We recalibrate inertial navigation units for aircraft and survey crews, and we build our own test equipment. We need a three-axis position and rate table for gyroscopes, accelerometers and complete units. It runs most of the working day in a dry laboratory at 15 to 30 °C, inside a fence.

Operators load units by hand, so each axis needs a hand lock, and the table must not start with a lock shut. If the mains fail, the middle axis must hold a rated unit that has not yet been balanced. No cable may limit rotation.

Drives and controller stand in our existing cabinet: 310 V motor link, 24 V and 5 V. Its cables, and those for the payload, end in MIL-DTL-26482 shell 18 plugs. Our fixtures bolt to M8 holes in eight rows at 45°, at radii of 90, 115, 140 and 165 mm.

We need 30 tables a year. This is premium equipment: accuracy comes before cost, but there is no budget for special tooling. The maker is a precision machine shop that buys its castings. Its mill travels about 500 mm in Y, and two fitters build each table.

| Need | Target or limit |
|---|---|
| Payload | 30 kg, centre 100 mm above the mounting face |
| Mounting face | 400 mm diameter, at most 1,150 mm above the floor |
| Largest unit with fixture | 300 mm diameter, 300 mm tall |
| Rotation | endless on all axes |
| Top rate, outer / middle / inner | 200 / 400 / 800 deg/s |
| Acceleration, same order | 100 / 200 / 300 deg/s² |
| Lowest rate | 0.001 deg/s |
| Position; repeatability | 5; 3 arc seconds |
| Outer to middle axis | square within 5 arc seconds |
| Payload wiring | 30 lines, 2 A, 48 V |
| Swept floor circle | 1,000 mm |
| Mass, empty | 250 kg |
| Standing | free on the floor at every rated speed |

The designer's answer:

**What the payload asks**

The hardest static case is a rated unit with the platter upright and nothing balancing it. The face lies 110 mm from the tilt axis, so the moment is 30 × 9.81 × (0.110 + 0.100) = 62 N m. The tilt motor must hold that, and so must something that works without power.

For inertia I use estimated masses: base 70 kg, yoke with its housings 80 kg, middle frame 43 kg, platter with spindle 26 kg. A rated payload takes about 25 kg of counterweight.

**1. Two arms, because one would bend**

A single arm leaves the payload open on one side, but it carries the head as a cantilever. Payload and counterweights add 55 kg at 270 mm, or about 145 N m. On a box arm of 100 × 170 mm with 10 mm walls, 500 mm tall, that turns the tilt axis by about 27 arc seconds between empty and full. The limit is 5. A U-shaped yoke carries the head from both sides.

The housings' inner faces stand 420 mm apart, so the 400 mm platter passes with 10 mm on each side. The tilt axis is 906 mm above the floor and 499 mm above the hub. The corner of the largest unit swings at √(410² + 150²) = 437 mm, which leaves 62 mm.

The yoke is A356 aluminium. Steel with the same walls would weigh nearly three times as much, and azimuth has to accelerate it. The base does not move, so it is iron.

**2. Direct drive, because backlash is error**

A reducer with one arc minute of backlash has twelve times the permitted position error. A belt stretches and creeps at 0.001 deg/s. Each axis therefore has a frameless torque motor on its own shaft.

| Axis | Needed to accelerate, with estimated inertia | Motor, rated / peak |
|---|---|---|
| Azimuth | 11.7 kg m² × 1.75 rad/s² = 20 N m | 30 / 60 N m |
| Tilt, balanced | 4.5 kg m² × 3.49 rad/s² = 16 N m | 64 / 120 N m |
| Spin | 1.1 kg m² × 5.24 rad/s² = 6 N m | 9 / 20 N m |

The 62 N m hold sets the tilt motor's size. Accelerating an unbalanced payload takes about 71 N m, which is allowed only briefly.

Each axis has a 26-bit ring encoder with two opposed read heads, which cancel the ring's eccentricity. One count is 1,296,000 / 2²⁶ = 0.02 arc second. At the lowest rate about 186 counts pass each second.

**3. Bearings without play or rubbing seals**

Each shaft runs in P4 angular contact bearings, matched back to back: 110 × 170 × 28 on azimuth, 70 × 110 × 20 on each side of tilt, and 75 × 115 × 20 on spin. Azimuth carries about 2 kN of weight. A rubbing seal would stick and slip at the lowest rate, so the retainers close with 0.5 mm labyrinth gaps.

One tilt pair is located by shims. The other has 0.5 mm of float at each end. If the frame runs 10 K warmer than the yoke, its 300 mm grow by 0.07 mm, and two located pairs would push against each other.

**4. Squareness made by grinding**

Five arc seconds over the 540 mm between the arms' centres is 13 µm, which is no size to ask of a milled casting. A 1 mm steel shim lies under each tilt housing and is ground after a trial fit with an autocollimator. Only the motor-side housing is dowelled. The other is bolted where its bearings put it.

**5. Holding the head still**

A spring-applied 125 N m brake on the tilt axis gives twice the 62 N m. Azimuth and spin are not driven by gravity when the payload is centred, so they have hand locks only.

One lock design serves all three axes. A handle swings through 180° along a helical slot and moves a 12 mm pin by 14 mm. A proximity switch watches the pin's tail. The tail is clear of it after 3.5 mm, before the nose can reach a catch, and the cabinet then refuses to start.

On tilt the pin enters with the platter up or down, and acts only 13.5 mm from the axis. If the brake slipped while someone leaned on the platter's rim with 310 N, those 62 N m would make 4.6 kN there, so two hardened 8 mm dowels hold that lock.

**6. Wires through the middle of every axis**

Endless rotation rules out cable loops. Slip rings lie in the hollow shafts: 78 circuits on azimuth, 56 on tilt, 32 on spin. At top rate the spin ring makes 8,000 turns an hour, so its life has to be agreed with its maker before release. The spin ring carries 30 payload lines, a screen and the earth. Six keyed in-line couplings behind hatches in the arms and frame let the head come off without cutting a lead. Four receptacles on the base take the cabinet's and payload's cables, with 310 V for the motors, 24 V for the brake and 5 V for the encoders; each has its own key position, so no plug fits another's place. The tilt motor's 7 A peak would bring a single contact close to its 7.5 A, so each of that motor's phases is to have two, not yet in the model's wiring notes, and the power connector then uses 24 of its 30.

**7. A platter that stays flat and light**

The platter is 304 stainless, 35 mm thick, because its face is bare and its threads are used at every change of payload. Eight pockets, 25 mm deep, take out about 16 kg of the solid disc's 35 kg. A 16 mm rib stands behind each of the eight rows of M8 holes, which have the 45° and the radii asked for. Two further holes lie at radius 185 mm.

The spin motor's housing behind the frame, with a steel weight in its lid, balances the bare platter. Payload counterweights clamp to the same lid.

**8. Three feet, and their limit**

Three feet on a 237 mm radius cannot rock. The tipping line is 118.5 mm from the centre. With an unbalanced payload the table weighs 249 kg and resists 249 × 9.81 × 0.1185 = 289 N m. At 400 deg/s that payload pulls with 6.3 kg m × 48.7 = 307 N at 906 mm, or 278 N m, plus its 62 N m of weight. A foot would lift. The flange has three 14 mm holes for M12 anchors. Unless anchors hold the table, the controller therefore turns the head slowly about the tilt axis after each opening of the fence, with the platter at two angles a quarter turn apart, and reads its imbalance from the tilt motor's torque. Above 0.2 kg m it refuses higher rates until the payload is centred and its counterweights are on. With all axes at top rate, 0.2 kg m pulls with at most 0.2 × (3.49 + 6.98 + 13.96)² = 119 N, or 108 N m at 906 mm. A light unit can be that far out too, and then the table weighs little more than 219 kg and resists only 219 × 9.81 × 0.1185 = 255 N m. That leaves 147 N m for the moments of the turning axes themselves. A balanced rated payload leaves about 210 N m, but at top rates tilt and azimuth make at least 4.5 × 6.98 × 3.49 = 110 N m, and tilt and spin 107 N m: a foot would lift. The joint rate limit below must prevent that too, which has to be worked out before release. Whether the motor's torque shows 0.2 kg m clearly is to be tried by then.

**Making 30 a year**

- Sand castings from four patterns: base in grey iron; yoke, middle frame and tilt housing in A356. They have 1° draft and 3 mm of machining stock. One housing pattern serves both sides.
- The 520 mm flange exceeds the mill's Y travel, so each side is cut in two set-ups a quarter turn apart.
- Shafts are 42CrMo4, turned from hollow bar. Journal, shoulder, spigot and flange are ground in one holding, so their errors do not add.
- Tilt covers and motor cans are turned 6061. Hatches, vents and the bottom cover are laser-cut flat, with no bending tools.
- Bearings, motors, encoders, slip rings, brake, feet and connectors are bought.

**Assembly and service**

1. Fit the feet. Build the azimuth bearings on their shaft and lower them into the base.
2. From below, fit the motor, encoder and slip ring. A guide bar takes the magnets' pull as the rotor enters.
3. Bolt on the yoke and fit its lock.
4. On the bench, build the spin axis into the middle frame, then add trunnions and tilt housings.
5. Try the head on the arms, grind the shims and bolt it down. It weighs over 43 kg, so the two fitters need a hoist, and lifting points on the head.
6. Fit the tilt motor and its slip ring, and join the frame's couplings. Fit the encoder, brake and covers, and join the arms' couplings. Close the frame's hatch, fit the platter, then close the hub and the arms' hatches.

The azimuth drive is serviced through the bottom cover, so the table must be raised for it. A stand bolted to the flange's anchor holes must carry it before anyone reaches underneath. Safe service from below is missed so far: the stand's width and the lifting points for 219 kg have to be worked out and load-tested before release.

**Check against the brief**

| Target | Verdict |
|---|---|
| 30 kg payload | holding takes 62 N m of 64 rated, too thin a margin to call met until the winding's heat at standstill is tested; if it runs too hot, the motor needs a longer stack |
| 400 mm face, height | met: 1,016 mm of at most 1,150 |
| Largest unit | met: 62 mm clear of the hub |
| Endless rotation | met: slip rings on every axis, and no stops |
| Top rates | motors are rated for them one axis at a time; to be tested. All at once they are missed: with tilt and spin both at top rate, the gyroscopic moment on azimuth reaches about 107 N m, above its motor's 60 N m peak. Tilt and azimuth at top rate ask about 70 N m of it, as payload and counterweights swing out and in: (30 × 0.21² + 25 × 0.25²) × 6.98 × 3.49. The controller therefore limits all three rates together: with each rate as a share of its top, 107 × tilt × spin + 70 × tilt × azimuth stays within the motor's rated 30 N m, so that the 20 N m of acceleration fit under its peak. Question to the buyer: must any axes reach their top at once, which would take a larger azimuth motor? |
| Accelerations | met by estimate with a balanced payload: 20, 16 and 6 N m against 30, 64 and 9 rated |
| Lowest rate, position, repeatability | resolution suffices; to be tested |
| Squareness | set at assembly; to be tested at 15 and 30 °C |
| 30 payload lines | number met, with no spare circuit on the spin ring; 2 A is also the slip rings' rating, so their heating with every line loaded is to be tested |
| Swept circle | met, of 1,000 mm: about 850 mm empty, 875 mm with the platter upright and the largest unit on it |
| Mass | met by estimate: aimed at 200 kg, adds up to about 219 kg of 250 |
| Free standing | missed with an unbalanced payload, which needs anchors, or feet at least 2 × 340 / (249 × 9.81) = 0.28 m out. Question to the buyer: are anchors allowed? When balanced, missed with all axes at top rate; to be tested within the joint rate limit |
| Hold without power | met by rating: 125 N m against 62 |

Another weak spot: the lock catches stand in the open, where dirt can keep a pin out of its seat. They need covers, which aren't drawn yet. The model still has the azimuth motor with a 60 N m peak, and it doesn't yet have the service stand or the lifting points. The imbalance check and the joint rate limit have still to be set up in the cabinet's controller and tried.

design.py (build123d, millimetres) builds the pieces and their assembly, and ends with product, the parts list, where each made piece names the folder of its shop programs. Its other words: bodies: what moves as one, the first standing still; joins: how the copies of a body hold; joints: a tree, each at 0 in the pose drawn; after: joints that move first; holds_by: the pair that keeps a setting, or hand, or load; stops: copies that meet at the end of a range; followers: pushed along until they touch; cables: drawn only; order: each copy with the way it comes from, and how far; show: about six seconds of the product at work; carries: the load of its use; yearly: how many are made in a year; spec: the ratings, loads, sizes and flows of such a product; drives: what moves each axis; tools: tool points with their payload; tolerances: datums, sizes and fits that matter, by piece. Part 1 of 4:

FILE: design.py
"""Three-axis position and rate table for testing gyroscopes and inertial navigation units: 30 kg on a 400 platter, direct drive, endless on every axis."""

import math
from dataclasses import dataclass, replace
from functools import cache

from build123d import *


# ---------------------------------------------------------------- fasteners
# Every screw and lock nut on a link that moves is set with medium thread locker. Dowels are m6 in H7.

PITCH = {3: 0.5, 4: 0.7, 5: 0.8, 6: 1.0, 8: 1.25, 10: 1.5, 16: 2.0}
CORE = {3: 2.5, 4: 3.3, 5: 4.2, 6: 5.0, 8: 6.8, 10: 8.5, 16: 14.0}
CLEARANCE = {3: 3.4, 4: 4.5, 5: 5.5, 6: 6.6, 8: 9.0, 10: 11.0}
COUNTERBORE = {3: 6.5, 4: 8.0, 5: 9.5, 6: 11.0, 8: 14.5, 10: 18.0}
CAP_HEAD = {3: (5.5, 2.5), 4: (7, 3), 5: (8.5, 4), 6: (10, 5), 8: (13, 6), 10: (16, 8)}  # diameter, key
SINK = 2.24  # head of an ISO 10642 screw, in diameters
CAP, FLUSH, PAN, GRUB = "ISO4762", "ISO10642", "ISO7045", "ISO4026"
HERE = Location()
FLIP = Rot(180, 0, 0)
ABOVE = (Align.CENTER, Align.CENTER, Align.MIN)
BELOW = (Align.CENTER, Align.CENTER, Align.MAX)


@dataclass(frozen=True, eq=False)
class Screws:
    """A set of screws across one joint face, whose +z points to their heads."""
    m: int
    length: float
    grip: float  # from the joint face up to the head's seat
    face: Location
    places: list
    kind: str = CAP
    sunk: float = 0  # depth of the counterbore
    through: float = 0  # thickness of the tapped piece, where it is tapped right through

    @property
    def tapped(self):
        return self.length - self.grip + 2 * PITCH[self.m]

    @property
    def drilled(self):
        return self.tapped + 2 * PITCH[self.m]

    def spots(self, frame=HERE, lift=0):
        return [frame * self.face * Pos(x, y, lift) for x, y in self.places]


@dataclass(frozen=True, eq=False)
class Dowels:
    """Dowel pins that stand half in each piece at a joint face."""
    d: int
    length: float
    face: Location
    places: list

    @property
    def reamed(self):
        return self.length / 2 + 0.5

    def spots(self, frame=HERE, lift=0):
        return [frame * self.face * Pos(x, y, lift) for x, y in self.places]


def polar(radius, angle):
    return radius * math.cos(math.radians(angle)), radius * math.sin(math.radians(angle))


def circle(radius, count, start=0):
    return [polar(radius, start + k * 360 / count) for k in range(count)]


def corners(x, y, about=(0, 0)):
    return [(about[0] + i * x, about[1] + j * y) for i, j in ((1, 1), (-1, 1), (-1, -1), (1, -1))]


def up(z):
    return Pos(0, 0, z)


def down(z):
    return Pos(0, 0, z) * FLIP


def facing(origin, x_dir, z_dir):
    return Plane(origin, x_dir, z_dir).location


# ---------------------------------------------------------------- axes and pose

AXIS_Z = 906  # where the three axes meet
BASE_TURN, TILT_ANGLE, PLATTER_TURN = -9, 74, -10.5
PAYLOAD_KG, PAYLOAD_CENTRE = 30, 100  # the rated unit is 200 tall
LEAD_IN = 0.5
EDGE_BREAK = 0.3  # on the square cut edges that a hand or a cable meets; it is cut but not drawn
FIT_PLAY = 0.02  # comes off a ground spigot in a fine-bored register
PILOT_PLAY = 0.05  # comes off a spigot in a turned bore, or a ground one in a milled bore
SEAT_PLAY = 0.1  # comes off a spigot in a milled bore
LID_PLAY = 0.2  # comes off a spigot that locates nothing
SPACER_PLAY = 0.4  # more than a spacer moves in hardening
BOND = 0.15  # room for epoxy round a stator
DRAFT = 1
TAPER = math.tan(math.radians(DRAFT))
STOCK = 3  # machining stock on the castings

# ---------------------------------------------------------------- base

FLANGE_D, FLANGE_Z, FLANGE_T = 520, 80, 20
FLANGE_TOP = FLANGE_Z + FLANGE_T
DRUM_D, NECK_D, CONE_Z, BASE_TOP = 364, 324, 173, 264
CONE_TOP = CONE_Z + (DRUM_D - NECK_D) / 2
DRUM_WALL, DECK_Z, DECK_BOSS_D, DECK_BOSS_Z, CAST_FILLET = 12, 246, 256, 216, 5
RING_T, RING_GAP = 12, 1
RING_TOP = BASE_TOP + RING_T
FOOT_R = 237
FOOT_PLACES, ANCHOR_PLACES, ANCHOR_D = circle(FOOT_R, 3, 60), circle(FOOT_R, 3), 14  # with its payload balanced the table stands free on its feet; the holes take the M12 anchors that it needs to run one out of balance
FOOT_M, FOOT_D, FOOT_RIM, FOOT_CONE, FOOT_HEX, FOOT_AF, FOOT_TALL = 16, 80, 7, 20, 35, 19, 135
FOOT_WASHER, FOOT_SPRING_WASHER, FOOT_NUT = (17, 30, 3), (16.2, 27.4, 3.5), (24, 14.8)
BOTTOM_D, BOTTOM_T = 376, 3  # slides out between the feet
BOX_W, BOX_H, BOX_Y, BOX_Z, BOX_R = 174, 54, 205, 136, 3
BOX_SOCKETS = [(x, 0) for x in (-60, -20, 20, 60)]  # power, feedback, payload 1, payload 2
WINDOW = (150, 30)  # through the drum behind the box
BOX_IN_BASE = facing((0, -BOX_Y, BOX_Z), (1, 0, 0), (0, -1, 0))
BOX_SCREW_X, BOX_SCREW_Y = 81, 21
BOX_BACK = BOX_Y - math.sqrt((DRUM_D / 2) ** 2 - BOX_SCREW_X**2)  # depth of the box at its screws
RING_SCREWS = Screws(5, 16, 6.5, up(BASE_TOP), circle(153, 8), sunk=5.5)
BOTTOM_SCREWS = Screws(5, 12, BOTTOM_T, down(FLANGE_Z), circle(180, 6))
BOX_SCREWS = Screws(4, 45, BOX_BACK - 9, up(-BOX_BACK), corners(BOX_SCREW_X, BOX_SCREW_Y), sunk=9)
BOX_SPOT_D, BOX_SPOT_DEEP = 8, 2.5  # spot faces in the drum, under the box, on which the tap drills start square
STUD_LOCK_WASHER, STUD_WASHER = (6.4, 11, 0.7), (6.4, 12, 1.6)
EARTH_STUD = Screws(6, 12, STUD_LOCK_WASHER[2] + STUD_WASHER[2], down(FLANGE_Z), [polar(215, -90)])  # on bare metal under the flange, for the site's 6 mm2 earth

# MIL-DTL-26482 shell 18 connectors, 7.5 A a contact, 600 V: name, insert, key position, contacts. No plug fits another's place on the box, and the live side has the socket contacts.
# Insert 18-30 has one size 16 contact, which takes the 1.5 mm2 earth wire.
CONNECTORS = [("Power connector", "18-30", "N", "pin"), ("Feedback connector", "18-32", "W", "pin"), ("Payload connector X", "18-32", "X", "pin"), ("Payload connector Y", "18-32", "Y", "pin"),
              ("Platter connector X", "18-32", "X", "socket"), ("Platter connector Y", "18-32", "Y", "socket")]
SOCKET_FLANGE, SOCKET_T, SOCKET_D, SOCKET_LONG, SOCKET_REAR_D, SOCKET_REAR, SOCKET_HOLE, SOCKET_PITCH = 35, 2.5, 28.5, 18, 27, 16, 28.5, 27
DUST_CAP_D, DUST_CAP_FROM, DUST_CAP_TO = 34, 8, 22
PLUG_NUT_D, PLUG_NUT_TO, PLUG_D, PLUG_TO, PLUG_CLAMP_TO, PLUG_BUSH_D, PLUG_BUSH_TO, BOOT_D, BOOT_TO, LEAD_D = 33, 24, 28, 36, 45, 21, 50, 17.5, 72, 15
SOCKET_SCREWS = Screws(3, 8, SOCKET_T, HERE, corners(SOCKET_PITCH / 2, SOCKET_PITCH / 2), PAN)

# keyed in-line couplings, and nylon P-clips by the diameter that they hold
POWER_COUPLING, SIGNAL_COUPLING, COUPLING_L, COUPLING_SEAM, COUPLING_BOOT = 18, 24, 56, 8, 6
LEAD_CLIP, CLIP_W, CLIP_T, CLIP_BEND, CLIP_LEGS, CLIP_HOLE, CLIP_TAIL, CLIP_WASHER = 5, 10, 1.2, 1, 2.6, 4.4, 5, (4.3, 9, 0.8)
CLIP_SCREW = {d: Screws(4, 8, CLIP_LEGS + CLIP_WASHER[2], HERE, [(d / 2 + 8, 0)], PAN) for d in (LEAD_CLIP, POWER_COUPLING, SIGNAL_COUPLING)}

# ---------------------------------------------------------------- yoke

YOKE_Z, HUB_TOP, HUB_D, HUB_FLAT, YOKE_DEEP = 291, 407, 230, 112, 170
ARM_IN, ARM_OUT, ARM_TOP = 220, 320, 741
KNEE_IN, KNEE_OUT, KNEE_SLOPE, KNEE_IN_R, KNEE_OUT_R = 459, 385, 30, 25, 18
KNEE_RUN = 1 / math.tan(math.radians(KNEE_SLOPE))
ARM_X, VALLEY_X = (ARM_IN + ARM_OUT) / 2, ARM_IN - (KNEE_IN - HUB_TOP) * KNEE_RUN + STOCK
PAD_DEEP, PAD_T, PAD_R = 210, 15, 3  # the flange on each arm
YOKE_WALL, HUB_WALL, HUB_FLOOR, ARM_ROOF, ARM_WAY = 10, 14, 18, 20, (60, 110, 15)
YOKE_SPIGOT_D, YOKE_SPIGOT, YOKE_SEAT_D = 120, 8, 162
LID_D, LID_MOUTH_D, LID_LUG_D, PANEL_T, PANEL_GAP = 168, 160, 14, 3, 0.5
HATCH, HATCH_WINDOW, HATCH_Z = (110, 80, 6), (84, 64, 10), 505
ARM_HATCHES = [facing((s * ARM_OUT, 0, HATCH_Z), (0, s, 0), (s, 0, 0)) for s in (1, -1)]
CLIP_PAD, CLIP_PAD_X = (96, 30, 5), ARM_IN + YOKE_WALL + 3  # in each arm, across from its hatch
ARM_LEADS = [(POWER_COUPLING, 1, 44), (POWER_COUPLING, 1, -44), (SIGNAL_COUPLING, 1, -7), (POWER_COUPLING, -1, 34), (LEAD_CLIP, -1, -20)]  # clip, arm, y: tilt motor, tilt slip ring (two), brake, tilt board
ARM_CLIPS = [(d, facing((side * CLIP_PAD_X, y, HATCH_Z), (0, -y / abs(y), 0), (side, 0, 0))) for d, side, y in ARM_LEADS]
YOKE_SCREWS = Screws(10, 30, HUB_FLOOR, up(YOKE_Z), circle(70, 12, 15), through=14)
YOKE_DOWEL = Dowels(8, 16, up(YOKE_Z), [(70, 0)])
LID_SCREWS = Screws(3, 10, PANEL_T, up(-PANEL_T), circle(74, 4), FLUSH)
HATCH_SCREWS = Screws(3, 10, PANEL_T, up(-PANEL_T), corners(48, 33), FLUSH, through=YOKE_WALL - PANEL_T)

# ---------------------------------------------------------------- the three drives
# Each is drawn along +z from the outer face of its first bearing: bearings, nut, motor, encoder, slip ring.
# Journals are ground to a light press fit (about k5) and sleeves to H6, each in one holding with its shoulder, spigot and flange. Read heads are set to their gap on a shim.
# The bearings come as pairs that are matched back to back, so that spacers of one length leave them their maker's preload, to which the press fit adds.
# Retainers and stator clamps are faced to suit at assembly, so that they bear on both their seats; they are drawn at the mean size

JOURNAL_BAND = (0, 0.015)  # under and over the drawn size: no inner ring has play on its journal
RETAINER_FACE, RETAINER_BACK, LIP_T, LABYRINTH = -10, -3, 5, 0.5
RETAINER_RECESS_D, RETAINER_RECESS = 98, 1  # round each trunnion
THREAD_PITCH, RELIEF_W, RELIEF_DEEP, TAIL_LONG, HUB_SOCKET, HUB_WEB = 2, 4, 1.5, 6, 5, 8
WINDING, WINDING_RIM, STATOR_LEDGE, AIR_GAP, MAGNET_T, ROTOR_THREAD = 10, 4, 3, 0.6, 3.5, 12
PLATE_NOSE, PLATE_T, CAN_FLOOR, CAN_LIP = 12, 7, 8, 3  # the lip stands beyond the stator and centres its clamp
SCALE_T, SCALE_WALL, SCALE_LIFT, HEAD_GAP, HEAD = 10, 10, 3, 0.8, (17, 36, 17)
SLIP_FLANGE, SLIP_RIM, SLIP_PILOT, SLIP_STUB, SLIP_FLATS, SLIP_LEADS = 4, 11, 3, 23, 2, 14
STAY_T, STAY_PLAY, STAY_SPREAD, STAY_TIP_R, POST_AF, POST_STUD = 2, 0.15, 14, 1.5, 5.5, 6
BOARD, BOARD_R, BOARD_HOLES, BOARD_POST = (64, 26, 1.6), 4, [(-18.5, 0), (18.5, 0)], 8
TRUNK_SOCKET, SWITCH_SOCKET, HEAD_SOCKET = (25.9, 4.5, 8), (7.9, 4.5, 8), (9.6, 15.9, 4.8)  # JST PH with plugs
TRUNK_AT, SWITCH_AT, HEAD_SOCKET_X = (0, -7), (0, 7), 29


@dataclass(frozen=True, eq=False)
class Drive:
    bore: float  # the pair of angular contact bearings, back to back
    outer: float
    width: float
    balls: int
    spacer: float
    shoulder: float  # abutment diameters on the shaft and in the sleeve
    lip: float
    nut: tuple  # outside diameter, height
    sleeve: float
    seat: tuple  # the sleeve's flange: diameter, from, to
    tail: float  # the shaft's spigot for the hub
    passage: float  # the shaft's bore
    stator: float
    gap: float
    rotor: float
    stack: float
    stack_from: float
    slots: int
    poles: int
    cavity: float  # the hub's bore
    hub_flange: float
    scale: float  # the encoder ring
    face: float  # where the read heads and the stay stand
    hub_end: float
    slip: tuple  # barrel diameter, barrel length, stub diameter, circuits
    stay: tuple  # reach along y, height of its posts
    rated: float
    peak: float
    speed: float
    board_drop: float = 0  # how far under the face the board's posts stand

    @property
    def pair(self):
        return 2 * self.width + self.spacer

    @property
    def relief(self):
        return self.thread_start - RELIEF_W

    @property
    def thread_start(self):
        return self.pair + 1

    @property
    def thread_end(self):
        return self.pair + self.nut[1] + THREAD_PITCH

    @property
    def end(self):
        return self.thread_end + TAIL_LONG

    @property
    def stack_to(self):
        return self.stack_from + self.stack

    @property
    def can_end(self):
        return self.stack_to + CAN_LIP

    @property
    def scale_from(self):
        return self.face + SCALE_LIFT

    @property
    def head_x(self):
        return self.scale / 2 + HEAD_GAP

    @property
    def board_y(self):
        return self.scale / 2 + 2.5 + BOARD[1] / 2

    @property
    def board_z(self):
        return self.face - self.board_drop + BOARD_POST


AZIMUTH = Drive(bore=110, outer=170, width=28, balls=20, spacer=16, shoulder=124, lip=156, nut=(145, 19), sleeve=200, seat=(236, 12, 22), tail=104, passage=76,
                stator=260, gap=200, rotor=168, stack=25, stack_from=100, slots=48, poles=44, cavity=104, hub_flange=194, scale=150, face=144, hub_end=157,
                slip=(72, 175, 36, 78), stay=(-95, 20), rated=30, peak=60, speed=200)
TILT = Drive(bore=70, outer=110, width=20, balls=19, spacer=10, shoulder=78, lip=100, nut=(92, 12), sleeve=136, seat=(172, 30, 38), tail=64, passage=44,
             stator=190, gap=138, rotor=108, stack=100, stack_from=58, slots=36, poles=32, cavity=68, hub_flange=132, scale=150, face=171, hub_end=156,
             slip=(42, 125, 26, 56), stay=(98, 0), rated=64, peak=120, speed=400)
SPIN = Drive(bore=75, outer=115, width=20, balls=20, spacer=50, shoulder=84, lip=105, nut=(98, 13), sleeve=140, seat=(176, 52, 60), tail=64, passage=44,
             stator=170, gap=124, rotor=92, stack=25, stack_from=128, slots=36, poles=32, cavity=68, hub_flange=114, scale=115, face=172, hub_end=185,
             slip=(42, 80, 26, 32), stay=(-72, 20), rated=9, peak=20, speed=800)
TILT_READER = replace(TILT, face=59, board_drop=13)  # the encoder side of the tilt axis
DRIVES = {"Azimuth": AZIMUTH, "Tilt": TILT, "Spin": SPIN}

RETAINER_SCREWS = {d: Screws(4, 16, RETAINER_BACK - RETAINER_FACE, down(RETAINER_BACK), circle((d.outer + d.sleeve) / 4, n), FLUSH) for d, n in ((AZIMUTH, 8), (TILT, 6), (SPIN, 6))}
SLEEVE_SCREWS = {AZIMUTH: Screws(8, 25, 10, down(AZIMUTH.seat[2]), circle(109, 8, 22.5)),
                 TILT: Screws(6, 30, 8 + CAN_FLOOR, up(TILT.seat[1]), circle(77, 8, 22.5), FLUSH),
                 SPIN: Screws(6, 20, 8, up(SPIN.seat[1]), circle(79, 8, 22.5))}
HUB_SCREWS = {d: Screws(m, 16, HUB_WEB, up(d.end), circle((d.tail + d.passage) / 4, n)) for d, m, n in ((AZIMUTH, 6, 8), (TILT, 5, 8), (SPIN, 5, 6))}
HUB_DOWEL = {d: Dowels(4, 10, up(d.end), [polar((d.tail + d.passage) / 4, 180 / len(s.places))]) for d, s in HUB_SCREWS.items()}
ROTOR_SCREWS = {AZIMUTH: Screws(5, 12, 4.5, up(AZIMUTH.stack_to), circle(90, 8), sunk=5.5),
                TILT: Screws(5, 12, 4.5, up(TILT.stack_to), circle(59.5, 8), sunk=5.5),
                SPIN: Screws(4, 16, 8, up(SPIN.stack_to), circle(52, 6, 30), sunk=14)}
PLATE_SCREWS = {AZIMUTH: Screws(5, 30, AZIMUTH.face - AZIMUTH.can_end, up(AZIMUTH.can_end), circle(135, 6)),
                TILT: Screws(4, 20, TILT.face - TILT.can_end, up(TILT.can_end), circle(99, 6)),
                SPIN: Screws(3, 14, PLATE_T, up(SPIN.face - PLATE_T), circle(89, 6, 45))}
READERS = (AZIMUTH, TILT_READER, SPIN)
SCALE_FLANGE = 5  # of the tilt encoder hub
SCALE_SCREWS = {d: Screws(3, length, SCALE_T, up(d.scale_from), circle((d.scale - SCALE_WALL) / 2 - 0.5, 6), through=through) for d, length, through in zip(READERS, (16, 14, 16), (0, SCALE_FLANGE, 0))}
HEAD_HOLES, HEAD_GRIP = [(13, 9), (13, -9)], 14
HEAD_SCREWS = {d: Screws(3, 20, HEAD_GRIP, up(d.face), [(s * (d.head_x + x), y) for s in (1, -1) for x, y in HEAD_HOLES], through=PLATE_T * (d is not TILT_READER)) for d in READERS}
BOARD_POSTS = {d: Screws(3, POST_STUD, 0, up(d.face - d.board_drop), [(x, d.board_y + y) for x, y in BOARD_HOLES], through=CAN_FLOOR if d is TILT_READER else PLATE_T) for d in READERS}
BOARD_SCREWS = Screws(3, 6, BOARD[2], HERE, BOARD_HOLES, PAN)
SLIP_SCREWS = {d: Screws(4, 12, SLIP_FLANGE, up(d.hub_end), circle(d.cavity / 2 + 5, 3, 30), FLUSH) for d in DRIVES.values()}
STAY_SCREWS = {d: Screws(3, 6 if d.stay[1] else 8, STAY_T, up(d.face + d.stay[1]), [(x, d.stay[0]) for x in (-STAY_SPREAD, STAY_SPREAD)]) for d in DRIVES.values()}
STAY_POSTS = {d: Screws(3, POST_STUD, 0, up(d.face), s.places, through=PLATE_T) for d, s in STAY_SCREWS.items() if d.stay[1]}

# azimuth
AZIMUTH_Z = RING_TOP + RETAINER_FACE
AZIMUTH_IN_BASE = down(AZIMUTH_Z) * Rot(0, 0, 90)
AZIMUTH_FLANGE_D, AZIMUTH_CAN_D, AZIMUTH_CAN_BORE, AZIMUTH_CAN_SOCKET, SEAT_ROOM = 174, 280, 160, 4, 2
AZIMUTH_NOTCH, AZIMUTH_NOTCH_W = 25, 20  # lets the motor's lead through the head plate's rim
PLATE_DOWEL = Dowels(4, 10, up(AZIMUTH.can_end), [polar(135, 210)])  # keeps the read heads' zero
EARTH_ANGLE, EARTH_R, EARTH_WASHER, EARTH_LUG, EARTH_BARREL = 28, 112, (4.3, 8, 0.5), (4.3, 8, 1.6), (3.6, 7, 14)  # the barrel: diameter, from, to
EARTH_WIRE, EARTH_SIGHT = 2, 1.2  # the metal is scraped bare under each lug
EARTH_IN_AZIMUTH = Rot(0, 0, EARTH_ANGLE) * Pos(EARTH_R, 0, AZIMUTH.face)
EARTH_IN_YOKE = Rot(0, 0, 90) * Pos(-(YOKE_SPIGOT_D + AZIMUTH.passage) / 4, 0, YOKE_Z + YOKE_SPIGOT)  # on the azimuth shaft's end
EARTH_SCREW = Screws(4, 8, EARTH_WASHER[2] + EARTH_LUG[2], HERE, [(0, 0)])
BASE_EARTH_SCREW = replace(EARTH_SCREW, through=PLATE_T)
CAN_SCREWS = Screws(6, 20, CAN_FLOOR, up(AZIMUTH.pair + LIP_T), circle((AZIMUTH.outer + AZIMUTH.sleeve) / 4, 8, 22.5))

# ---------------------------------------------------------------- tilt housings and covers, drawn like the tilt drive: z = 0 lies at ARM_IN

SIDES = [facing((s * ARM_IN, 0, 0), (0, s, 0), (s, 0, 0)) for s in (1, -1)]  # motor side, encoder side
HOUSING_D, HOUSING_END, HOUSING_CHAMFER, HOUSING_PAD_T, HOUSING_BLEND = 250, 110, 10, 12, 25
HOUSING_SHIM_L, HOUSING_SHIM_T = 206, 1  # ground to suit, and drawn at its mean thickness
HOUSING_FOOT, HOUSING_SOLE = ARM_OUT - ARM_IN, AXIS_Z - ARM_TOP - HOUSING_SHIM_T
HOUSING_ROOM_D, HOUSING_WEB, HOUSING_BOSS_D, HOUSING_WALL, HOUSING_WAY = 222, 6, 176, 12, 132
COVER_SPIGOT_D, COVER_SPIGOT, COVER_RING, COVER_EDGE = 226, 5, 125, 2
LONG_D, LONG_END, LONG_BORE, LONG_WALL = 222, 190, 214, 5
SHALLOW_D, SHALLOW_END, SHALLOW_BORE, SHALLOW_WALL = 228, 152, 218, 14
VENT, VENT_WINDOW, VENT_SLOT, VENT_SLOTS_X = (56, 26, 4), (30, 14, 4), (4, 12), 5
VENT_IN_HOUSING = Pos(0, -143, HOUSING_FOOT)
SOLE = facing((0, -HOUSING_SOLE, HOUSING_FOOT / 2), (1, 0, 0), (0, 1, 0))
ARM_PAD = SOLE * up(-HOUSING_SHIM_T)
HOUSING_BOLTS = Screws(10, 25, HOUSING_SHIM_T + HOUSING_PAD_T, ARM_PAD, [(x, y) for x in (-95, 95) for y in (-38, 0, 38)], through=PAD_T + 1)
HOUSING_DOWELS = Dowels(8, 16, ARM_PAD, [(-75, 0), (75, 0)])  # on the motor side alone
DOWELS_IN_SOLE = replace(HOUSING_DOWELS, face=SOLE)
COVER_SCREWS = Screws(4, 20, 10, up(HOUSING_END), circle(119.5, 8, 22.5), sunk=5)
VENT_SCREWS = Screws(3, 10, PANEL_T, up(-PANEL_T), [(-21, 0), (21, 0)], FLUSH, through=HOUSING_WALL - PANEL_T)
TILT_CAN_D, TILT_SLOT_W, TILT_SLOT_R, SHIM_BORE, SHIM_T = 206, 30, 10, 90, 0.5  # the slot takes the motor's lead with its plug, and the harness
CARRIER_D, CARRIER_BORE, CARRIER_FLAT, READER_HUB_BORE = 200, 170, 72, 100
TILT_CATCH, TILT_CATCH_FROM, TILT_CATCH_TO = 32, SHALLOW_END + 0.5, SHALLOW_END + 30  # the square that stands out of the shallow cover
TILT_CATCH_D, TILT_CATCH_PILOT, TILT_SEAT_DEEP = 40, 5, 7  # its shaft, which carries the brake's rotor
TILT_CATCH_SCREWS = replace(HUB_SCREWS[TILT], length=25, grip=2 * HUB_WEB)
TILT_CATCH_DOWEL = replace(HUB_DOWEL[TILT], face=up(TILT.end + HUB_WEB) * Rot(0, 0, 180))
CATCH_RING_D, CATCH_RING_BORE = 58, TILT_CATCH_D + 2 * LABYRINTH
CATCH_RING_SCREWS = Screws(3, 10, PANEL_T, up(-PANEL_T), circle((CATCH_RING_D + CATCH_RING_BORE) / 4, 4), FLUSH)

# The tilt brake hangs in the shallow cover, z = 0 on its flange; springs close it on twice the rated payload's moment. It is drawn lifted
BRAKE_NM, BRAKE_D, BRAKE_L, BRAKE_BORE, BRAKE_SEAT = 125, 175, 58, 76, 2
BRAKE_FLANGE, BRAKE_DISC_D, BRAKE_DISC_T, BRAKE_GAP, BRAKE_SLEEVE, BRAKE_HUB_D, BRAKE_HUB_FROM, BRAKE_HUB_L = 8, 146, 10, 0.15, 10, 60, 4, 36
BRAKE_IN_COVER = down(SHALLOW_END - SHALLOW_WALL)
BRAKE_SCREWS = Screws(5, 60, 52, HERE, circle(80, 6), sunk=6)
KEY, KEY_DEEP, KEYWAY_DEEP = (32, 12, 8), 5, 3.3  # DIN 6885 A: length, width, height; its depth in shaft and hub
KEY_IN_CATCH = facing((TILT_CATCH_D / 2 - KEY_DEEP, 0, SHALLOW_END - SHALLOW_WALL - BRAKE_HUB_FROM - BRAKE_HUB_L / 2), (0, 0, 1), (1, 0, 0))

# ---------------------------------------------------------------- middle frame and platter: z is the spin axis, 0 on the tilt axis

FRAME_X, FRAME_Y, FRAME_FLAT, FRAME_END, FRAME_TOP, FRAME_BOTTOM = 150, 120, 50, 62, 52, -72
FRAME_WALL, FRAME_END_WALL, FRAME_DECK, FRAME_BOSS_D, FRAME_MOUTH_D = 13, 22, 14, 180, 196
TRUNNION_FLANGE_D, TRUNNION_FLANGE_T, TRUNNION_SPIGOT_D, TRUNNION_SPIGOT = 104, 14, 60, 6
TRUNNION_SEAT = FRAME_X - ARM_IN
TRUNNION_SCREWS = Screws(6, 20, 7.5, up(TRUNNION_SEAT), circle(45.5, 8, 22.5), sunk=6.5)
TRUNNION_DOWEL = Dowels(6, 16, up(TRUNNION_SEAT), [(45.5, 0)])
SPIN_Z = FRAME_TOP + RETAINER_FACE
SPIN_CHANNEL = -45  # the cables pass the stator at this angle, toward the brake
SPIN_IN_FRAME = down(SPIN_Z) * Rot(0, 0, 180 - SPIN_CHANNEL)
FRAME_HATCH, FRAME_WINDOW, FRAME_CLIP_SEAT, FRAME_CLIP_Y = (92, 108, 6), (72, 84, 10), (40, 84, 10), FRAME_BOSS_D / 2 - 1  # across from the lock, over the couplings of the inner axis
HATCH_IN_FRAME = facing((0, -FRAME_Y, -6), (1, 0, 0), (0, -1, 0))
FRAME_HATCH_SCREWS = Screws(3, 10, PANEL_T, up(-PANEL_T), corners(40, 48), FLUSH)
FRAME_CLIPS = [(d, facing((0, -FRAME_CLIP_Y, z), (0, 0, -z / abs(z)), (0, -1, 0))) for d, z in ((POWER_COUPLING, 25), (SIGNAL_COUPLING, -23))]
CASE_FROM, CASE_TO, CASE_D, CASE_FLANGE_D, CASE_FLANGE_T, CASE_SPIGOT = SPIN_Z - FRAME_BOTTOM, 218, 204, 220, 10, 5  # the black spin housing
CASE_BORE, SPIN_PLATE_BORE = 186, 120
CHANNEL_W, CHANNEL_FROM, CHANNEL_TO, CHANNEL_R = 40, 72, 96, 7
CASE_LID_D, CASE_LID_T, CASE_CAP_D, CASE_END, CASE_CAP_BORE, CASE_CAP_T, CASE_LID_SPIGOT = 200, 8, 170, 241, 160, 6, 3
EARTH_IN_SPIN = Rot(0, 0, SPIN_CHANNEL - 90) * down(CASE_FROM - CASE_SPIGOT) * Pos(90, 0) * Rot(0, 0, -90)  # on the housing's spigot, behind the frame's hatch
WEIGHT_D, WEIGHT_T, WEIGHT_BORE, WEIGHT_SCREW_R = 156, 26, 32, 55  # balances the bare platter about the tilt axis
CASE_SCREWS = Screws(3, 16, CASE_FLANGE_T, up(CASE_FROM), circle(105.5, 12))
CASE_LID_SCREWS = Screws(3, 10, 4.5, up(CASE_TO), circle(96, 8, 22.5), sunk=3.5)
WEIGHT_SCREWS = Screws(5, 16, CASE_CAP_T, up(CASE_END - CASE_CAP_T), circle(WEIGHT_SCREW_R, 3), FLUSH)
# A payload is balanced before it is run. Its fixture brings steel plates as wide as the lid's cap, which nuts clamp on the cap; their three studs go through it into the balance weight
COUNTERWEIGHT_HOLES = Screws(10, 21, CASE_CAP_T, WEIGHT_SCREWS.face, circle(WEIGHT_SCREW_R, 3, 60))  # M10, 18 deep and blind

PLATTER_D, PLATTER_FROM, PLATTER_FACE, PLATTER_EDGE = 400, 75, 110, 1
PLATTER_SKIN, PLATTER_RIM, PLATTER_RIB, PLATTER_HUB_D, POCKET_R, LEAD_SLOT = 10, 8, 16, 164, 11, 10
ROWS, ROW_RADII, EXTRA_RADIUS, EXTRA_ROWS = 8, (90, 115, 140, 165), 185, (270, 315)
MARK_RADII, MARK_DEEP = (102, 152), 0.3  # the rings by which a payload is centred
PLATTER_SOCKETS = [Rot(0, 0, a) * Pos(176, 0, PLATTER_FACE) for a in (22.5, 202.5)]
PLATTER_CLIPS = [Rot(0, 0, a) * Pos(122, 0, PLATTER_FACE - PLATTER_SKIN) * FLIP * Rot(0, 0, 90) for a in (22.5, 202.5)]
BACKING_D, BACKING_FROM, BACKING_SPIGOT_D, BACKING_SPIGOT = 150, 63, 108, 4
SPINDLE_HEAD_D, SPINDLE_HEAD_T, SPINDLE_SPIGOT_D, SPINDLE_SPIGOT = 104, 10, 60, 4
PAYLOAD_HOLES = Screws(8, 13.5, 0, up(PLATTER_FACE), [p for r in ROW_RADII for p in circle(r, ROWS)] + [polar(EXTRA_RADIUS, a) for a in EXTRA_ROWS])  # M8, 16 deep
PLATTER_SCREWS = Screws(8, 35, 26, up(PLATTER_FROM), circle(65, ROWS), sunk=9, through=PLATTER_FROM - BACKING_FROM)
PLATTER_DOWEL = Dowels(6, 12, up(PLATTER_FROM), [polar(65, 112.5)])
BACKING_SCREWS = Screws(6, 16, 7.5, up(BACKING_FROM), circle(44, 8), sunk=8.5, through=SPINDLE_HEAD_T)
BACKING_DOWEL = Dowels(4, 12, up(BACKING_FROM), [polar(44, 22.5)])
EARTH_IN_PLATTER = Rot(0, 0, -67.5) * Pos(-44, 0, PLATTER_FROM + BACKING_SPIGOT)  # on the backing flange

# ---------------------------------------------------------------- hand locks: z stands off the face they are screwed to, the pin goes out along +y
# Pin, bore, slot and detent are packed with lithium grease, NLGI 2.

LOCK_W, LOCK_L, LOCK_PLATE_T, LOCK_R = 54, 88, 6, 4
LOCK_RIDGE, LOCK_BACK_R, LOCK_FLANGE, LOCK_FLANGE_R = 26, 12, (48, 66, 5), 3
PIN_D, PIN_PLAY, PIN_Z, PIN_LIFT, PIN_SWING = 12, 0.04, 20, 14, 180
PIN_NOSE, PIN_TAIL, PIN_CHAMFER = -2, -72, 1  # withdrawn, the nose clears the tilt catch's corners by 4 and the other catches by 5; shut, it enters 6 and 9
PIN_SEAT = (13.5, 12.1)  # in each catch: close across the turn, and oblong the other way, so that the catch needs no setting
LOCK_TOP, LOCK_BODY_L = PIN_Z + LOCK_BACK_R, (LOCK_L + LOCK_FLANGE[1]) / 2
CAM_Y, CAM_ANGLE, CAM_TOP, CAM_SIDE = -40, 22, (16, 6), (8, 5.5)  # the helix is three straight slots (length between centres, width), in the back and both flanks
HANDLE_Y = CAM_Y - PIN_LIFT / 2
HANDLE_D, HANDLE_TIP, HANDLE_REACH, BALL_D = 5, -3, 42, 12
HANDLE_SEAT = Dowels(HANDLE_D, 18, up(HANDLE_Y) * Rot(0, -90, 0) * up(PIN_D / 2), [(0, 0)])  # the stem stands in the pin as a dowel does
HANDLE_SCREW = Screws(5, 20, -2.5, down(PIN_TAIL), [(0, 0)], GRUB)  # from the pin's tail onto the stem
DETENT_M, DETENT_L, DETENT_BALL, DETENT_STROKE, DETENT_SLOT = 8, 16, 4.5, 1.5, 1.2  # a ball plunger under the pin holds it in and out, with about 10 N at the handle
DETENT_Y, DETENT_GAP, DETENT_ROOM, DIMPLE_D = -24, 0.2, 3, 4
DETENT_NOSE, DETENT_CENTRE = PIN_Z - PIN_D / 2 - DETENT_GAP, PIN_Z - (PIN_D - DIMPLE_D) / 2 - DETENT_BALL / math.sqrt(2)
DIMPLES = [up(z) * Rot(turn, 0, 0) * up(PIN_D / 2) for z, turn in ((DETENT_Y, -90), (DETENT_Y - PIN_LIFT, 90))]  # in the pin, 90 degrees
SENSOR_M, SENSOR_PITCH, SENSOR_L, SENSOR_GAP, SENSOR_WAY = 5, 0.5, 25, 0.5, 11  # its way passes the plug
SENSOR_Y, SENSOR_TIP = PIN_TAIL + 1, PIN_Z - PIN_D / 2 - SENSOR_GAP  # the tail is past its middle after 1 of travel and clear of it after 3.5, before the nose can meet a catch
LOCK_SCREWS = Screws(4, 12, LOCK_PLATE_T, HERE, corners(21, 38, (0, -LOCK_L / 2)), FLUSH)
LOCK_BODY_SCREWS = Screws(4, 10, LOCK_FLANGE[2], up(LOCK_PLATE_T), corners(19, 26, (0, -LOCK_L / 2)), through=LOCK_PLATE_T)
LOCK_DOWEL, LOCK_DOWEL_PLACES = (8, 20), [(7, -12), (-7, -58)]  # through the plate into cover and body, on the tilt lock alone: should the brake slip, its short lever makes 4.6 kN of 62 N m
LOCK_DOWELS_IN_COVER = Dowels(LOCK_DOWEL[0], 17, HERE, LOCK_DOWEL_PLACES)
LOCK_DOWEL_IN_BODY = Dowels(LOCK_DOWEL[0], 11, up(LOCK_PLATE_T), LOCK_DOWEL_PLACES[:1])
LOCK_DOWEL_SLOT = (9, LOCK_DOWEL[0] + PIN_PLAY)  # in plate and body the second dowel stands in a slot that points at the first, so that their distance may scatter
LOCK_ON_YOKE = facing((0, HUB_FLAT, YOKE_Z), (1, 0, 0), (0, 1, 0))
LOCK_ON_COVER = Pos(0, -22, SHALLOW_END)
LOCK_ON_FRAME = facing((0, FRAME_Y, FRAME_TOP), (-1, 0, 0), (0, 1, 0))
AZIMUTH_CATCH, SPIN_CATCH = (50, 24, 12, 11, 90), (40, 24, 20, 3, 0)  # length, width, height, corner radius, angle of the seat
AZIMUTH_CATCH_IN_BASE = Pos(0, HUB_FLAT + PIN_Z, RING_TOP)
SPIN_CATCH_IN_PLATTER = Rot(0, 0, 90) * Pos(FRAME_Y + PIN_Z, 0, PLATTER_FROM) * FLIP
AZIMUTH_CATCH_SCREWS = Screws(4, 16, 7.5, HERE, [(-17, 0), (17, 0)], sunk=4.5, through=RING_T)
SPIN_CATCH_SCREWS = Screws(4, 25, 15.5, HERE, [(-12.5, 0), (12.5, 0)], sunk=4.5)

# ---------------------------------------------------------------- where the links stand

BASE_AT = Rot(0, 0, BASE_TURN)
AZIMUTH_AT, AZIMUTH_SHAFT_AT = BASE_AT * AZIMUTH_IN_BASE, down(AZIMUTH_Z)
MOTOR_SIDE, READER_SIDE = HOUSINGS = [up(AXIS_Z) * side for side in SIDES]
CARRIER_AT = READER_SIDE * Rot(0, 0, 180)
BRAKE_AT, CATCH_RING_AT = READER_SIDE * BRAKE_IN_COVER, READER_SIDE * up(SHALLOW_END)
FRAME_AT = up(AXIS_Z) * Rot(TILT_ANGLE, 0, 0)
MOTOR_TRUNNION, READER_TRUNNION = TRUNNIONS = [FRAME_AT * side for side in SIDES]
SPIN_AT = FRAME_AT * SPIN_IN_FRAME
PLATTER_AT = FRAME_AT * Rot(0, 0, PLATTER_TURN)
SPINDLE_AT = PLATTER_AT * down(SPIN_Z)
BOX_AT = BASE_AT * BOX_IN_BASE
SOCKETS = [BOX_AT * Pos(place) for place in BOX_SOCKETS] + [PLATTER_AT * place for place in PLATTER_SOCKETS]
LOCKS = [LOCK_ON_YOKE, READER_SIDE * LOCK_ON_COVER, FRAME_AT * LOCK_ON_FRAME]
READER_FRAMES = list(zip(READERS, (AZIMUTH_AT, CARRIER_AT, SPIN_AT)))
EARTHS = [AZIMUTH_AT * EARTH_IN_AZIMUTH, EARTH_IN_YOKE, SPIN_AT * EARTH_IN_SPIN, PLATTER_AT * EARTH_IN_PLATTER]
CLIPS = ARM_CLIPS + [(LEAD_CLIP, PLATTER_AT * place) for place in PLATTER_CLIPS] + [(d, FRAME_AT * place) for d, place in FRAME_CLIPS]
COUPLINGS = [(d, at * up(d / 2 + CLIP_T) * Rot(-90, 0, 0)) for d, at in CLIPS if d != LEAD_CLIP]
BOARDS = [at * Pos(0, d.board_y, d.board_z) for d, at in READER_FRAMES]


# ---------------------------------------------------------------- features that many pieces share

def outline(*points, edge=LEAD_IN):
    """The half section of a round piece from its corners (diameter, z[, chamfer]). Outside corners get a lead-in."""
    spots = [Vector(p[0] / 2, p[1]) for p in points]
    turning = sum(a.cross(b).Z for a, b in zip(spots, spots[1:] + spots[:1]))
    broken = []
    for k, (spot, point) in enumerate(zip(spots, points)):
        back, on = (spots[k - 1] - spot).normalized(), (spots[(k + 1) % len(spots)] - spot).normalized()
        outside = on.cross(back).Z * turning > 0 and spot.X > 0 and abs(on.dot(back)) < 0.1
        size = point[2] if len(point) > 2 else edge * outside
        broken += [spot + back * size, spot + on * size] if size else [spot]
    with BuildSketch(Plane.XZ) as half:
        Polygon(*broken, align=None)
    return half.sketch


def plate(size, plane=Plane.XY, grow=0):
    """A rectangle with round corners: (length, width, radius)."""
    with BuildSketch(plane) as shape:
        RectangleRounded(size[0] + 2 * grow, size[1] + 2 * grow, size[2] + grow)
    return shape.sketch


def bore(spots, *steps, point=False):
    """Cuts a stepped hole at each spot. steps: (diameter, from, to), from the top down; point: it ends in the drill's cone."""
    wall = [p for d, top, bottom in steps for p in ((d, top), (d, bottom))]
    tool = revolve(outline((0, wall[0][1]), *wall, (0, wall[-1][1] - point * 0.18 * wall[-1][0]), edge=0), Axis.Z, mode=Mode.PRIVATE)
    with Locations(*spots):
        add(tool, mode=Mode.SUBTRACT)


def tap(screws, *frames):
    spots = [spot for frame in frames or [HERE] for spot in screws.spots(frame)]
    if screws.through:
        bore(spots, (screws.m, 0, -screws.through))
    else:
        bore(spots, (screws.m, 0, -screws.tapped), (CORE[screws.m], -screws.tapped, -screws.drilled), point=True)


def clear(screws, *frames, under=0):
    """Clearance holes with their counterbores or countersinks; under: how far they run on below the joint face."""
    spots, hole = [spot for frame in frames or [HERE] for spot in screws.spots(frame)], CLEARANCE[screws.m]
    sink = [(COUNTERBORE[screws.m], screws.grip + screws.sunk, screws.grip)] if screws.sunk else []
    bore(spots, *sink, (hole, screws.grip, -under))
    if screws.kind == FLUSH:
        with Locations(*[spot * up(screws.grip) for spot in spots]):
            Cone(hole / 2, SINK * screws.m / 2, (SINK * screws.m - hole) / 2, align=BELOW, mode=Mode.SUBTRACT)


def ream(dowels, *frames, above=False, through=0):
    """The dowels' holes in the piece under the joint face, or in the one above it."""
    spots = [spot * (FLIP if above else HERE) for frame in frames or [HERE] for spot in dowels.spots(frame)]
    if through:
        bore(spots, (dowels.d, 0, -through))
    else:
        bore(spots, (dowels.d, 0, -dowels.reamed), (dowels.d - 0.2, -dowels.reamed, -dowels.reamed - 0.6), point=True)


def lead_in(spot, diameter):
    """Chamfers the mouth of a milled bore."""
    with Locations(spot):
        Cone(diameter / 2, diameter / 2 + LEAD_IN, LEAD_IN, align=BELOW, mode=Mode.SUBTRACT)


def lock_seat(place, wall):
    tap(LOCK_SCREWS, place)
    bore([place * Pos(0, SENSOR_Y)], (SENSOR_WAY, 0, -wall))
    bore([place * Pos(0, DETENT_Y)], (CLEARANCE[DETENT_M], 0, -DETENT_ROOM), point=True)


def reader_seats(d):
    tap(HEAD_SCREWS[d])
    tap(BOARD_POSTS[d])


# ---------------------------------------------------------------- base

def base_room():
    """The cored inside of the base, with its window."""
    low, high, deck = DRUM_D - 2 * DRUM_WALL, NECK_D - 2 * DRUM_WALL, DECK_Z - CONE_TOP
    with BuildPart() as room:
        with BuildSketch(Plane.XZ) as half:
            Polygon((0, FLANGE_Z - STOCK), (low / 2, FLANGE_Z - STOCK), (low / 2 - (CONE_Z - FLANGE_Z) * TAPER, CONE_Z - CAST_FILLET), (high / 2, CONE_TOP - 2 * CAST_FILLET + 3),
                    (high / 2 - deck * TAPER, DECK_Z), (DECK_BOSS_D / 2 + (DECK_Z - DECK_BOSS_Z) * TAPER, DECK_Z), (DECK_BOSS_D / 2, DECK_BOSS_Z), (0, DECK_BOSS_Z), align=None)
            fillet(half.vertices().filter_by(lambda v: v.X > 0 and v.Y > FLANGE_Z), CAST_FILLET)
        revolve(axis=Axis.Z)
        with BuildSketch(Plane(BOX_IN_BASE)):
            SlotOverall(*WINDOW)
        extrude(amount=NECK_D / 2 - DRUM_WALL - BOX_Y - 10)
    return room.part


def make_base():
    seat = AZIMUTH_Z - AZIMUTH.seat[2]
    with BuildPart() as base:
        revolve(outline((AZIMUTH.sleeve, FLANGE_Z, 0), (FLANGE_D, FLANGE_Z), (FLANGE_D, FLANGE_TOP), (DRUM_D, FLANGE_TOP), (DRUM_D, CONE_Z), (NECK_D, CONE_TOP), (NECK_D, BASE_TOP, 0),
                        (AZIMUTH.seat[0] + SEAT_ROOM, BASE_TOP, 0), (AZIMUTH.seat[0] + SEAT_ROOM, seat), (AZIMUTH.sleeve, seat, LEAD_IN), edge=1), Axis.Z)
        add(base_room(), mode=Mode.SUBTRACT)
        bore([Pos(*p, FLANGE_TOP) for p in FOOT_PLACES], (FOOT_M, 0, -FLANGE_T))
        bore([Pos(*p, FLANGE_TOP) for p in ANCHOR_PLACES], (ANCHOR_D, 0, -FLANGE_T))
        tap(RING_SCREWS)
        tap(BOTTOM_SCREWS)
        tap(EARTH_STUD)
        tap(SLEEVE_SCREWS[AZIMUTH], AZIMUTH_IN_BASE)
        bore(BOX_SCREWS.spots(BOX_IN_BASE), (BOX_SPOT_D, BOX_SPOT_DEEP, -BOX_SPOT_DEEP), (BOX_SCREWS.m, -BOX_SPOT_DEEP, -DRUM_WALL - 6))
    return base.part


def make_top_ring():
    with BuildPart() as ring:
        inside = AZIMUTH.sleeve + 2 * RING_GAP
        revolve(outline((inside, BASE_TOP, 0), (NECK_D, BASE_TOP, 0), (NECK_D, RING_TOP, 1), (inside, RING_TOP)), Axis.Z)
        clear(RING_SCREWS)
        tap(AZIMUTH_CATCH_SCREWS, AZIMUTH_CATCH_IN_BASE)
    return ring.part


def make_bottom_cover():
    with BuildPart() as cover:
        with Locations(up(FLANGE_Z)):
            Cylinder(BOTTOM_D / 2, BOTTOM_T, align=BELOW)
        clear(BOTTOM_SCREWS)
    return cover.part


def make_connector_box():
    with BuildPart() as box:
        extrude(plate((BOX_W, BOX_H, BOX_R)), amount=-2 * BOX_BACK)
        with Locations(up(-BOX_Y)):
            Cylinder(DRUM_D / 2, 2 * BOX_H, rotation=(90, 0, 0), mode=Mode.SUBTRACT)  # it lies on the drum
        chamfer(box.faces().sort_by(Axis.Z)[-1].edges(), LEAD_IN)
        bore([Pos(place) for place in BOX_SOCKETS], (SOCKET_HOLE, 0, -BOX_BACK - 6))
        tap(SOCKET_SCREWS, *[Pos(place) for place in BOX_SOCKETS])
        clear(BOX_SCREWS, under=3)
    return box.part


# ---------------------------------------------------------------- yoke

def yoke_outline(floor, outer, roof, inner, valley, wall):
    """Half the U at the parting, mirrored. Its slopes lie wall inside those of the yoke's face."""
    lift = wall / math.cos(math.radians(KNEE_SLOPE))
    knee_out, knee_in = KNEE_OUT + lift + (outer - ARM_OUT) / KNEE_RUN, KNEE_IN - lift + (inner - ARM_IN) / KNEE_RUN
    half = [(outer - (knee_out - floor) * KNEE_RUN, floor), (outer, knee_out), (outer, roof), (inner, roof), (inner, knee_in), (inner - (knee_in - valley) * KNEE_RUN, valley)]
    with BuildSketch(Plane.XZ) as shape:
        Polygon(*half, *[(-x, z) for x, z in reversed(half)], align=None)
        fillet(shape.vertices().filter_by(lambda v: abs(v.Y - knee_out) < 0.01), KNEE_OUT_R)
        fillet(shape.vertices().filter_by(lambda v: abs(v.Y - knee_in) < 0.01), KNEE_IN_R + wall)
        if wall > 0:
            fillet(shape.vertices().filter_by(lambda v: min(abs(v.Y - z) for z in (floor, roof, valley)) < 0.01), 2 * CAST_FILLET)
    return shape.sketch

def arm_side(foot, top):
    """An arm and its pad, seen along the beam."""
    with BuildSketch(Plane.YZ) as side:
        pad = [(YOKE_DEEP / 2, foot), (YOKE_DEEP / 2, ARM_TOP - PAD_T - 0.5), (PAD_DEEP / 2, ARM_TOP - PAD_T), (PAD_DEEP / 2, top)]
        Polygon(*pad, *[(-y, z) for y, z in reversed(pad)], align=None)
        fillet(side.vertices().group_by(Axis.Y)[1], PAD_R)
    return side.sketch


@cache
def yoke_casting():
    """The outside as cast, parted at y = 0, with stock on the faces that are machined."""
    swell = YOKE_DEEP / 2 * TAPER
    with BuildPart() as keep:
        extrude(arm_side(0, ARM_TOP + STOCK), amount=1.5 * ARM_OUT, both=True)
        Cylinder(HUB_D / 2, ARM_TOP, align=ABOVE)
    with BuildPart() as casting:
        extrude(yoke_outline(YOKE_Z - STOCK, ARM_OUT + STOCK, ARM_TOP + 2 * STOCK, ARM_IN - swell, HUB_TOP - STOCK, -swell), amount=HUB_D / 2 + 1, taper=DRAFT)
        mirror(about=Plane.XZ)
        with Locations(up(HUB_TOP)):
            Box(2 * VALLEY_X, 2 * HUB_D, 4 * STOCK, align=BELOW)  # the core shapes the beam's top and the pads, so they need no draft
        add(keep.part, mode=Mode.INTERSECT)
    return casting.part


def lid_mouth():
    """The way into the hub: round, with a lug for each screw of the lid."""
    with BuildSketch() as mouth:
        Circle(LID_MOUTH_D / 2)
        with Locations(*LID_SCREWS.places):
            Circle(LID_LUG_D / 2, mode=Mode.SUBTRACT)
        fillet(mouth.vertices().filter_by(lambda v: abs(math.hypot(v.X, v.Y) - LID_MOUTH_D / 2) < 0.01), 6)
    return mouth.sketch


@cache
def yoke_room():
    """The cored inside of beam and arms, with the cable ways, the hatch windows and the lid's recess."""
    floor, roof = YOKE_Z + HUB_FLOOR + STOCK + 1, HUB_TOP - HUB_WALL
    with BuildPart() as room:
        extrude(yoke_outline(floor - 1.5, ARM_OUT - YOKE_WALL, ARM_TOP - ARM_ROOF, ARM_IN + YOKE_WALL - 1, roof + 1.5, YOKE_WALL - 1), amount=YOKE_DEEP / 2 - YOKE_WALL, taper=DRAFT)
        fillet(room.faces().sort_by(Axis.Y)[0].edges(), CAST_FILLET)
        mirror(about=Plane.XZ)
        with BuildSketch(Plane.XZ) as half:
            with Locations((0, floor + 1)):
                Rectangle(HUB_D / 2 - HUB_WALL, roof - floor - 2, align=(Align.MIN, Align.MIN))
            fillet(half.vertices().group_by(Axis.X)[-1], CAST_FILLET)
        revolve(axis=Axis.Z)
        for side, hatch in zip((1, -1), ARM_HATCHES):
            extrude(plate(CLIP_PAD, Plane(hatch * up(CLIP_PAD_X - ARM_OUT))), amount=-YOKE_WALL / 2, taper=-60, mode=Mode.SUBTRACT)
            extrude(plate(ARM_WAY, Plane(Pos(side * ARM_X, 0, ARM_TOP + STOCK))), amount=-2 * ARM_ROOF)
            extrude(plate(HATCH_WINDOW, Plane(hatch * up(STOCK))), amount=-2 * YOKE_WALL)
        extrude(up(HUB_TOP) * lid_mouth(), amount=-2 * HUB_WALL)
        with Locations(up(HUB_TOP)):
            Cylinder(LID_D / 2 + 2 * PANEL_GAP, PANEL_T, align=BELOW)
    return room.part


def make_yoke():
    with BuildPart() as yoke:
        add(yoke_casting())
        with Locations(up(YOKE_Z)):
            Box(2 * ARM_OUT, 2 * HUB_D, ARM_TOP - YOKE_Z, align=ABOVE, mode=Mode.INTERSECT)  # underside, outer faces and pads are faced
        with Locations(LOCK_ON_YOKE):
            Box(HUB_D, 2 * (LOCK_L + LOCK_R), 2 * STOCK, align=ABOVE, mode=Mode.SUBTRACT)
        add(yoke_room(), mode=Mode.SUBTRACT)
        bore([up(YOKE_Z)], (YOKE_SEAT_D, HUB_FLOOR + 2 * STOCK, HUB_FLOOR), (YOKE_SPIGOT_D, HUB_FLOOR, 0))
        lead_in(down(YOKE_Z), YOKE_SPIGOT_D)
        clear(YOKE_SCREWS)
        ream(YOKE_DOWEL, above=True)
        tap(LID_SCREWS, up(HUB_TOP))
        for hatch in ARM_HATCHES:
            extrude(plate(HATCH, Plane(hatch), PANEL_GAP), amount=-PANEL_T, mode=Mode.SUBTRACT)
        tap(replace(HATCH_SCREWS, through=YOKE_WALL), *ARM_HATCHES)
        tap(HOUSING_BOLTS, *HOUSINGS)
        ream(HOUSING_DOWELS, MOTOR_SIDE)
        lock_seat(LOCK_ON_YOKE, HUB_WALL)
        for d, at in ARM_CLIPS:
            tap(CLIP_SCREW[d], at)
    return yoke.part


def make_hub_lid():
    with BuildPart() as lid:
        Cylinder(LID_D / 2, PANEL_T, align=BELOW)
        clear(LID_SCREWS)
    return lid.part


def make_hatch(size, screws):
    with BuildPart() as hatch:
        extrude(plate(size), amount=-PANEL_T)
        clear(screws)
    return hatch.part


# ---------------------------------------------------------------- tilt housings and covers

@cache
def housing_casting(stock=0):
    """Drum and foot, parted at the foot's outer face and drafted from there."""
    waist, lip = HOUSING_D - 2 * HOUSING_FOOT * TAPER, HOUSING_END + stock
    sole, pad = -HOUSING_SOLE - STOCK, HOUSING_PAD_T - HOUSING_SOLE + STOCK
    with BuildPart() as casting:
        with BuildSketch(Plane((0, 0, HOUSING_FOOT), (-1, 0, 0), (0, 0, -1))) as face:
            half = [(PAD_DEEP / 2, sole), (PAD_DEEP / 2, pad), (YOKE_DEEP / 2, pad), (YOKE_DEEP / 2, -HOUSING_D / 4)]
            Polygon(*half, *[(-x, y) for x, y in reversed(half)], align=None)
            Circle(HOUSING_D / 2)
            fillet(face.vertices().group_by(Axis.Y)[2], HOUSING_BLEND)
        extrude(amount=HOUSING_FOOT, taper=DRAFT)
        revolve(outline((0, RETAINER_FACE - stock), (waist - 2 * (HOUSING_CHAMFER + stock), RETAINER_FACE - stock), (waist, 0), (0, 0), edge=0), Axis.Z)
        revolve(outline((0, HOUSING_FOOT), (HOUSING_D, HOUSING_FOOT), (HOUSING_D - 2 * (lip - HOUSING_FOOT) * TAPER, lip), (0, lip), edge=0), Axis.Z)
    return casting.part


@cache
def housing_room(stock=0):
    """The cored inside of drum and foot."""
    boss, deep = TILT.seat[1] + stock, HOUSING_END - HOUSING_WEB
    with BuildPart() as room:
        with BuildSketch(Plane.XZ) as half:
            Polygon((0, boss), (HOUSING_BOSS_D / 2 - stock * TAPER, boss), (HOUSING_BOSS_D / 2 + (TILT.seat[1] - HOUSING_WEB) * TAPER, HOUSING_WEB), (HOUSING_ROOM_D / 2 - deep * TAPER, HOUSING_WEB),
                    (HOUSING_ROOM_D / 2 + stock * TAPER, HOUSING_END + stock), (0, HOUSING_END + stock), align=None)
            fillet(half.vertices().group_by(Axis.Y)[0], CAST_FILLET)
        revolve(axis=Axis.Z)
        with BuildPart() as foot:
            extrude(plate((HOUSING_WAY, HOUSING_FOOT - 2 * HOUSING_WALL, 2 * CAST_FILLET), Plane(SOLE * up(-2 * STOCK))), amount=HOUSING_SOLE - HOUSING_D / 4)
            Cylinder(HOUSING_ROOM_D / 2 - CAST_FILLET, 3 * HOUSING_END, mode=Mode.SUBTRACT)
    return room.part


def make_tilt_housing():
    with BuildPart() as housing:
        add(housing_casting())
        with Locations(SOLE):
            Box(2 * PAD_DEEP, 2 * HOUSING_END, 3 * STOCK, align=BELOW, mode=Mode.SUBTRACT)
            for side in (1, -1):
                with Locations((side * (YOKE_DEEP + PAD_DEEP) / 4, 0, HOUSING_PAD_T)):
                    Box((PAD_DEEP - YOKE_DEEP) / 2, 2 * HOUSING_END, 2 * STOCK, align=ABOVE, mode=Mode.SUBTRACT)  # the bolts' seat
        add(housing_room(), mode=Mode.SUBTRACT)
        bore([HERE], (COVER_SPIGOT_D, HOUSING_END, HOUSING_END - COVER_SPIGOT - 1), (TILT.sleeve, HOUSING_END - COVER_SPIGOT - 1, RETAINER_FACE))
        lead_in(up(HOUSING_END), COVER_SPIGOT_D)
        lead_in(up(TILT.seat[1]), TILT.sleeve)
        tap(SLEEVE_SCREWS[TILT])
        tap(COVER_SCREWS)
        clear(HOUSING_BOLTS)
        ream(DOWELS_IN_SOLE, above=True)
        extrude(plate(VENT, Plane(VENT_IN_HOUSING), PANEL_GAP), amount=-PANEL_T, mode=Mode.SUBTRACT)
        extrude(plate(VENT_WINDOW, Plane(VENT_IN_HOUSING)), amount=-HOUSING_WALL, mode=Mode.SUBTRACT)
        tap(VENT_SCREWS, VENT_IN_HOUSING)
    return housing.part


def make_housing_shim():
    with BuildPart() as shim:
        with BuildSketch():
            Rectangle(HOUSING_SHIM_L, HOUSING_FOOT)
            RectangleRounded(*ARM_WAY, rotation=90, mode=Mode.SUBTRACT)
            for places, hole in ((HOUSING_BOLTS.places, HOUSING_BOLTS.m), (HOUSING_DOWELS.places, HOUSING_DOWELS.d)):
                with Locations(*places):
                    Circle(CLEARANCE[hole] / 2, mode=Mode.SUBTRACT)
        extrude(amount=HOUSING_SHIM_T)
    return shim.part


def make_vent_plate():
    with BuildPart() as vent:
        with BuildSketch():
            add(plate(VENT))
            with Locations((-VENT_SLOTS_X, 0), (VENT_SLOTS_X, 0)):
                SlotOverall(VENT_SLOT[1], VENT_SLOT[0], rotation=90, mode=Mode.SUBTRACT)
        extrude(amount=-PANEL_T)
        clear(VENT_SCREWS)
    return vent.part


def cover_rim(inside, outside):
    """Spigot and flange, which both covers share."""
    spigot, tip = COVER_SPIGOT_D - SEAT_PLAY, HOUSING_END - COVER_SPIGOT
    return (inside, tip), (spigot, tip), (spigot, HOUSING_END), (HOUSING_D, HOUSING_END), (HOUSING_D, COVER_RING), (outside, COVER_RING)
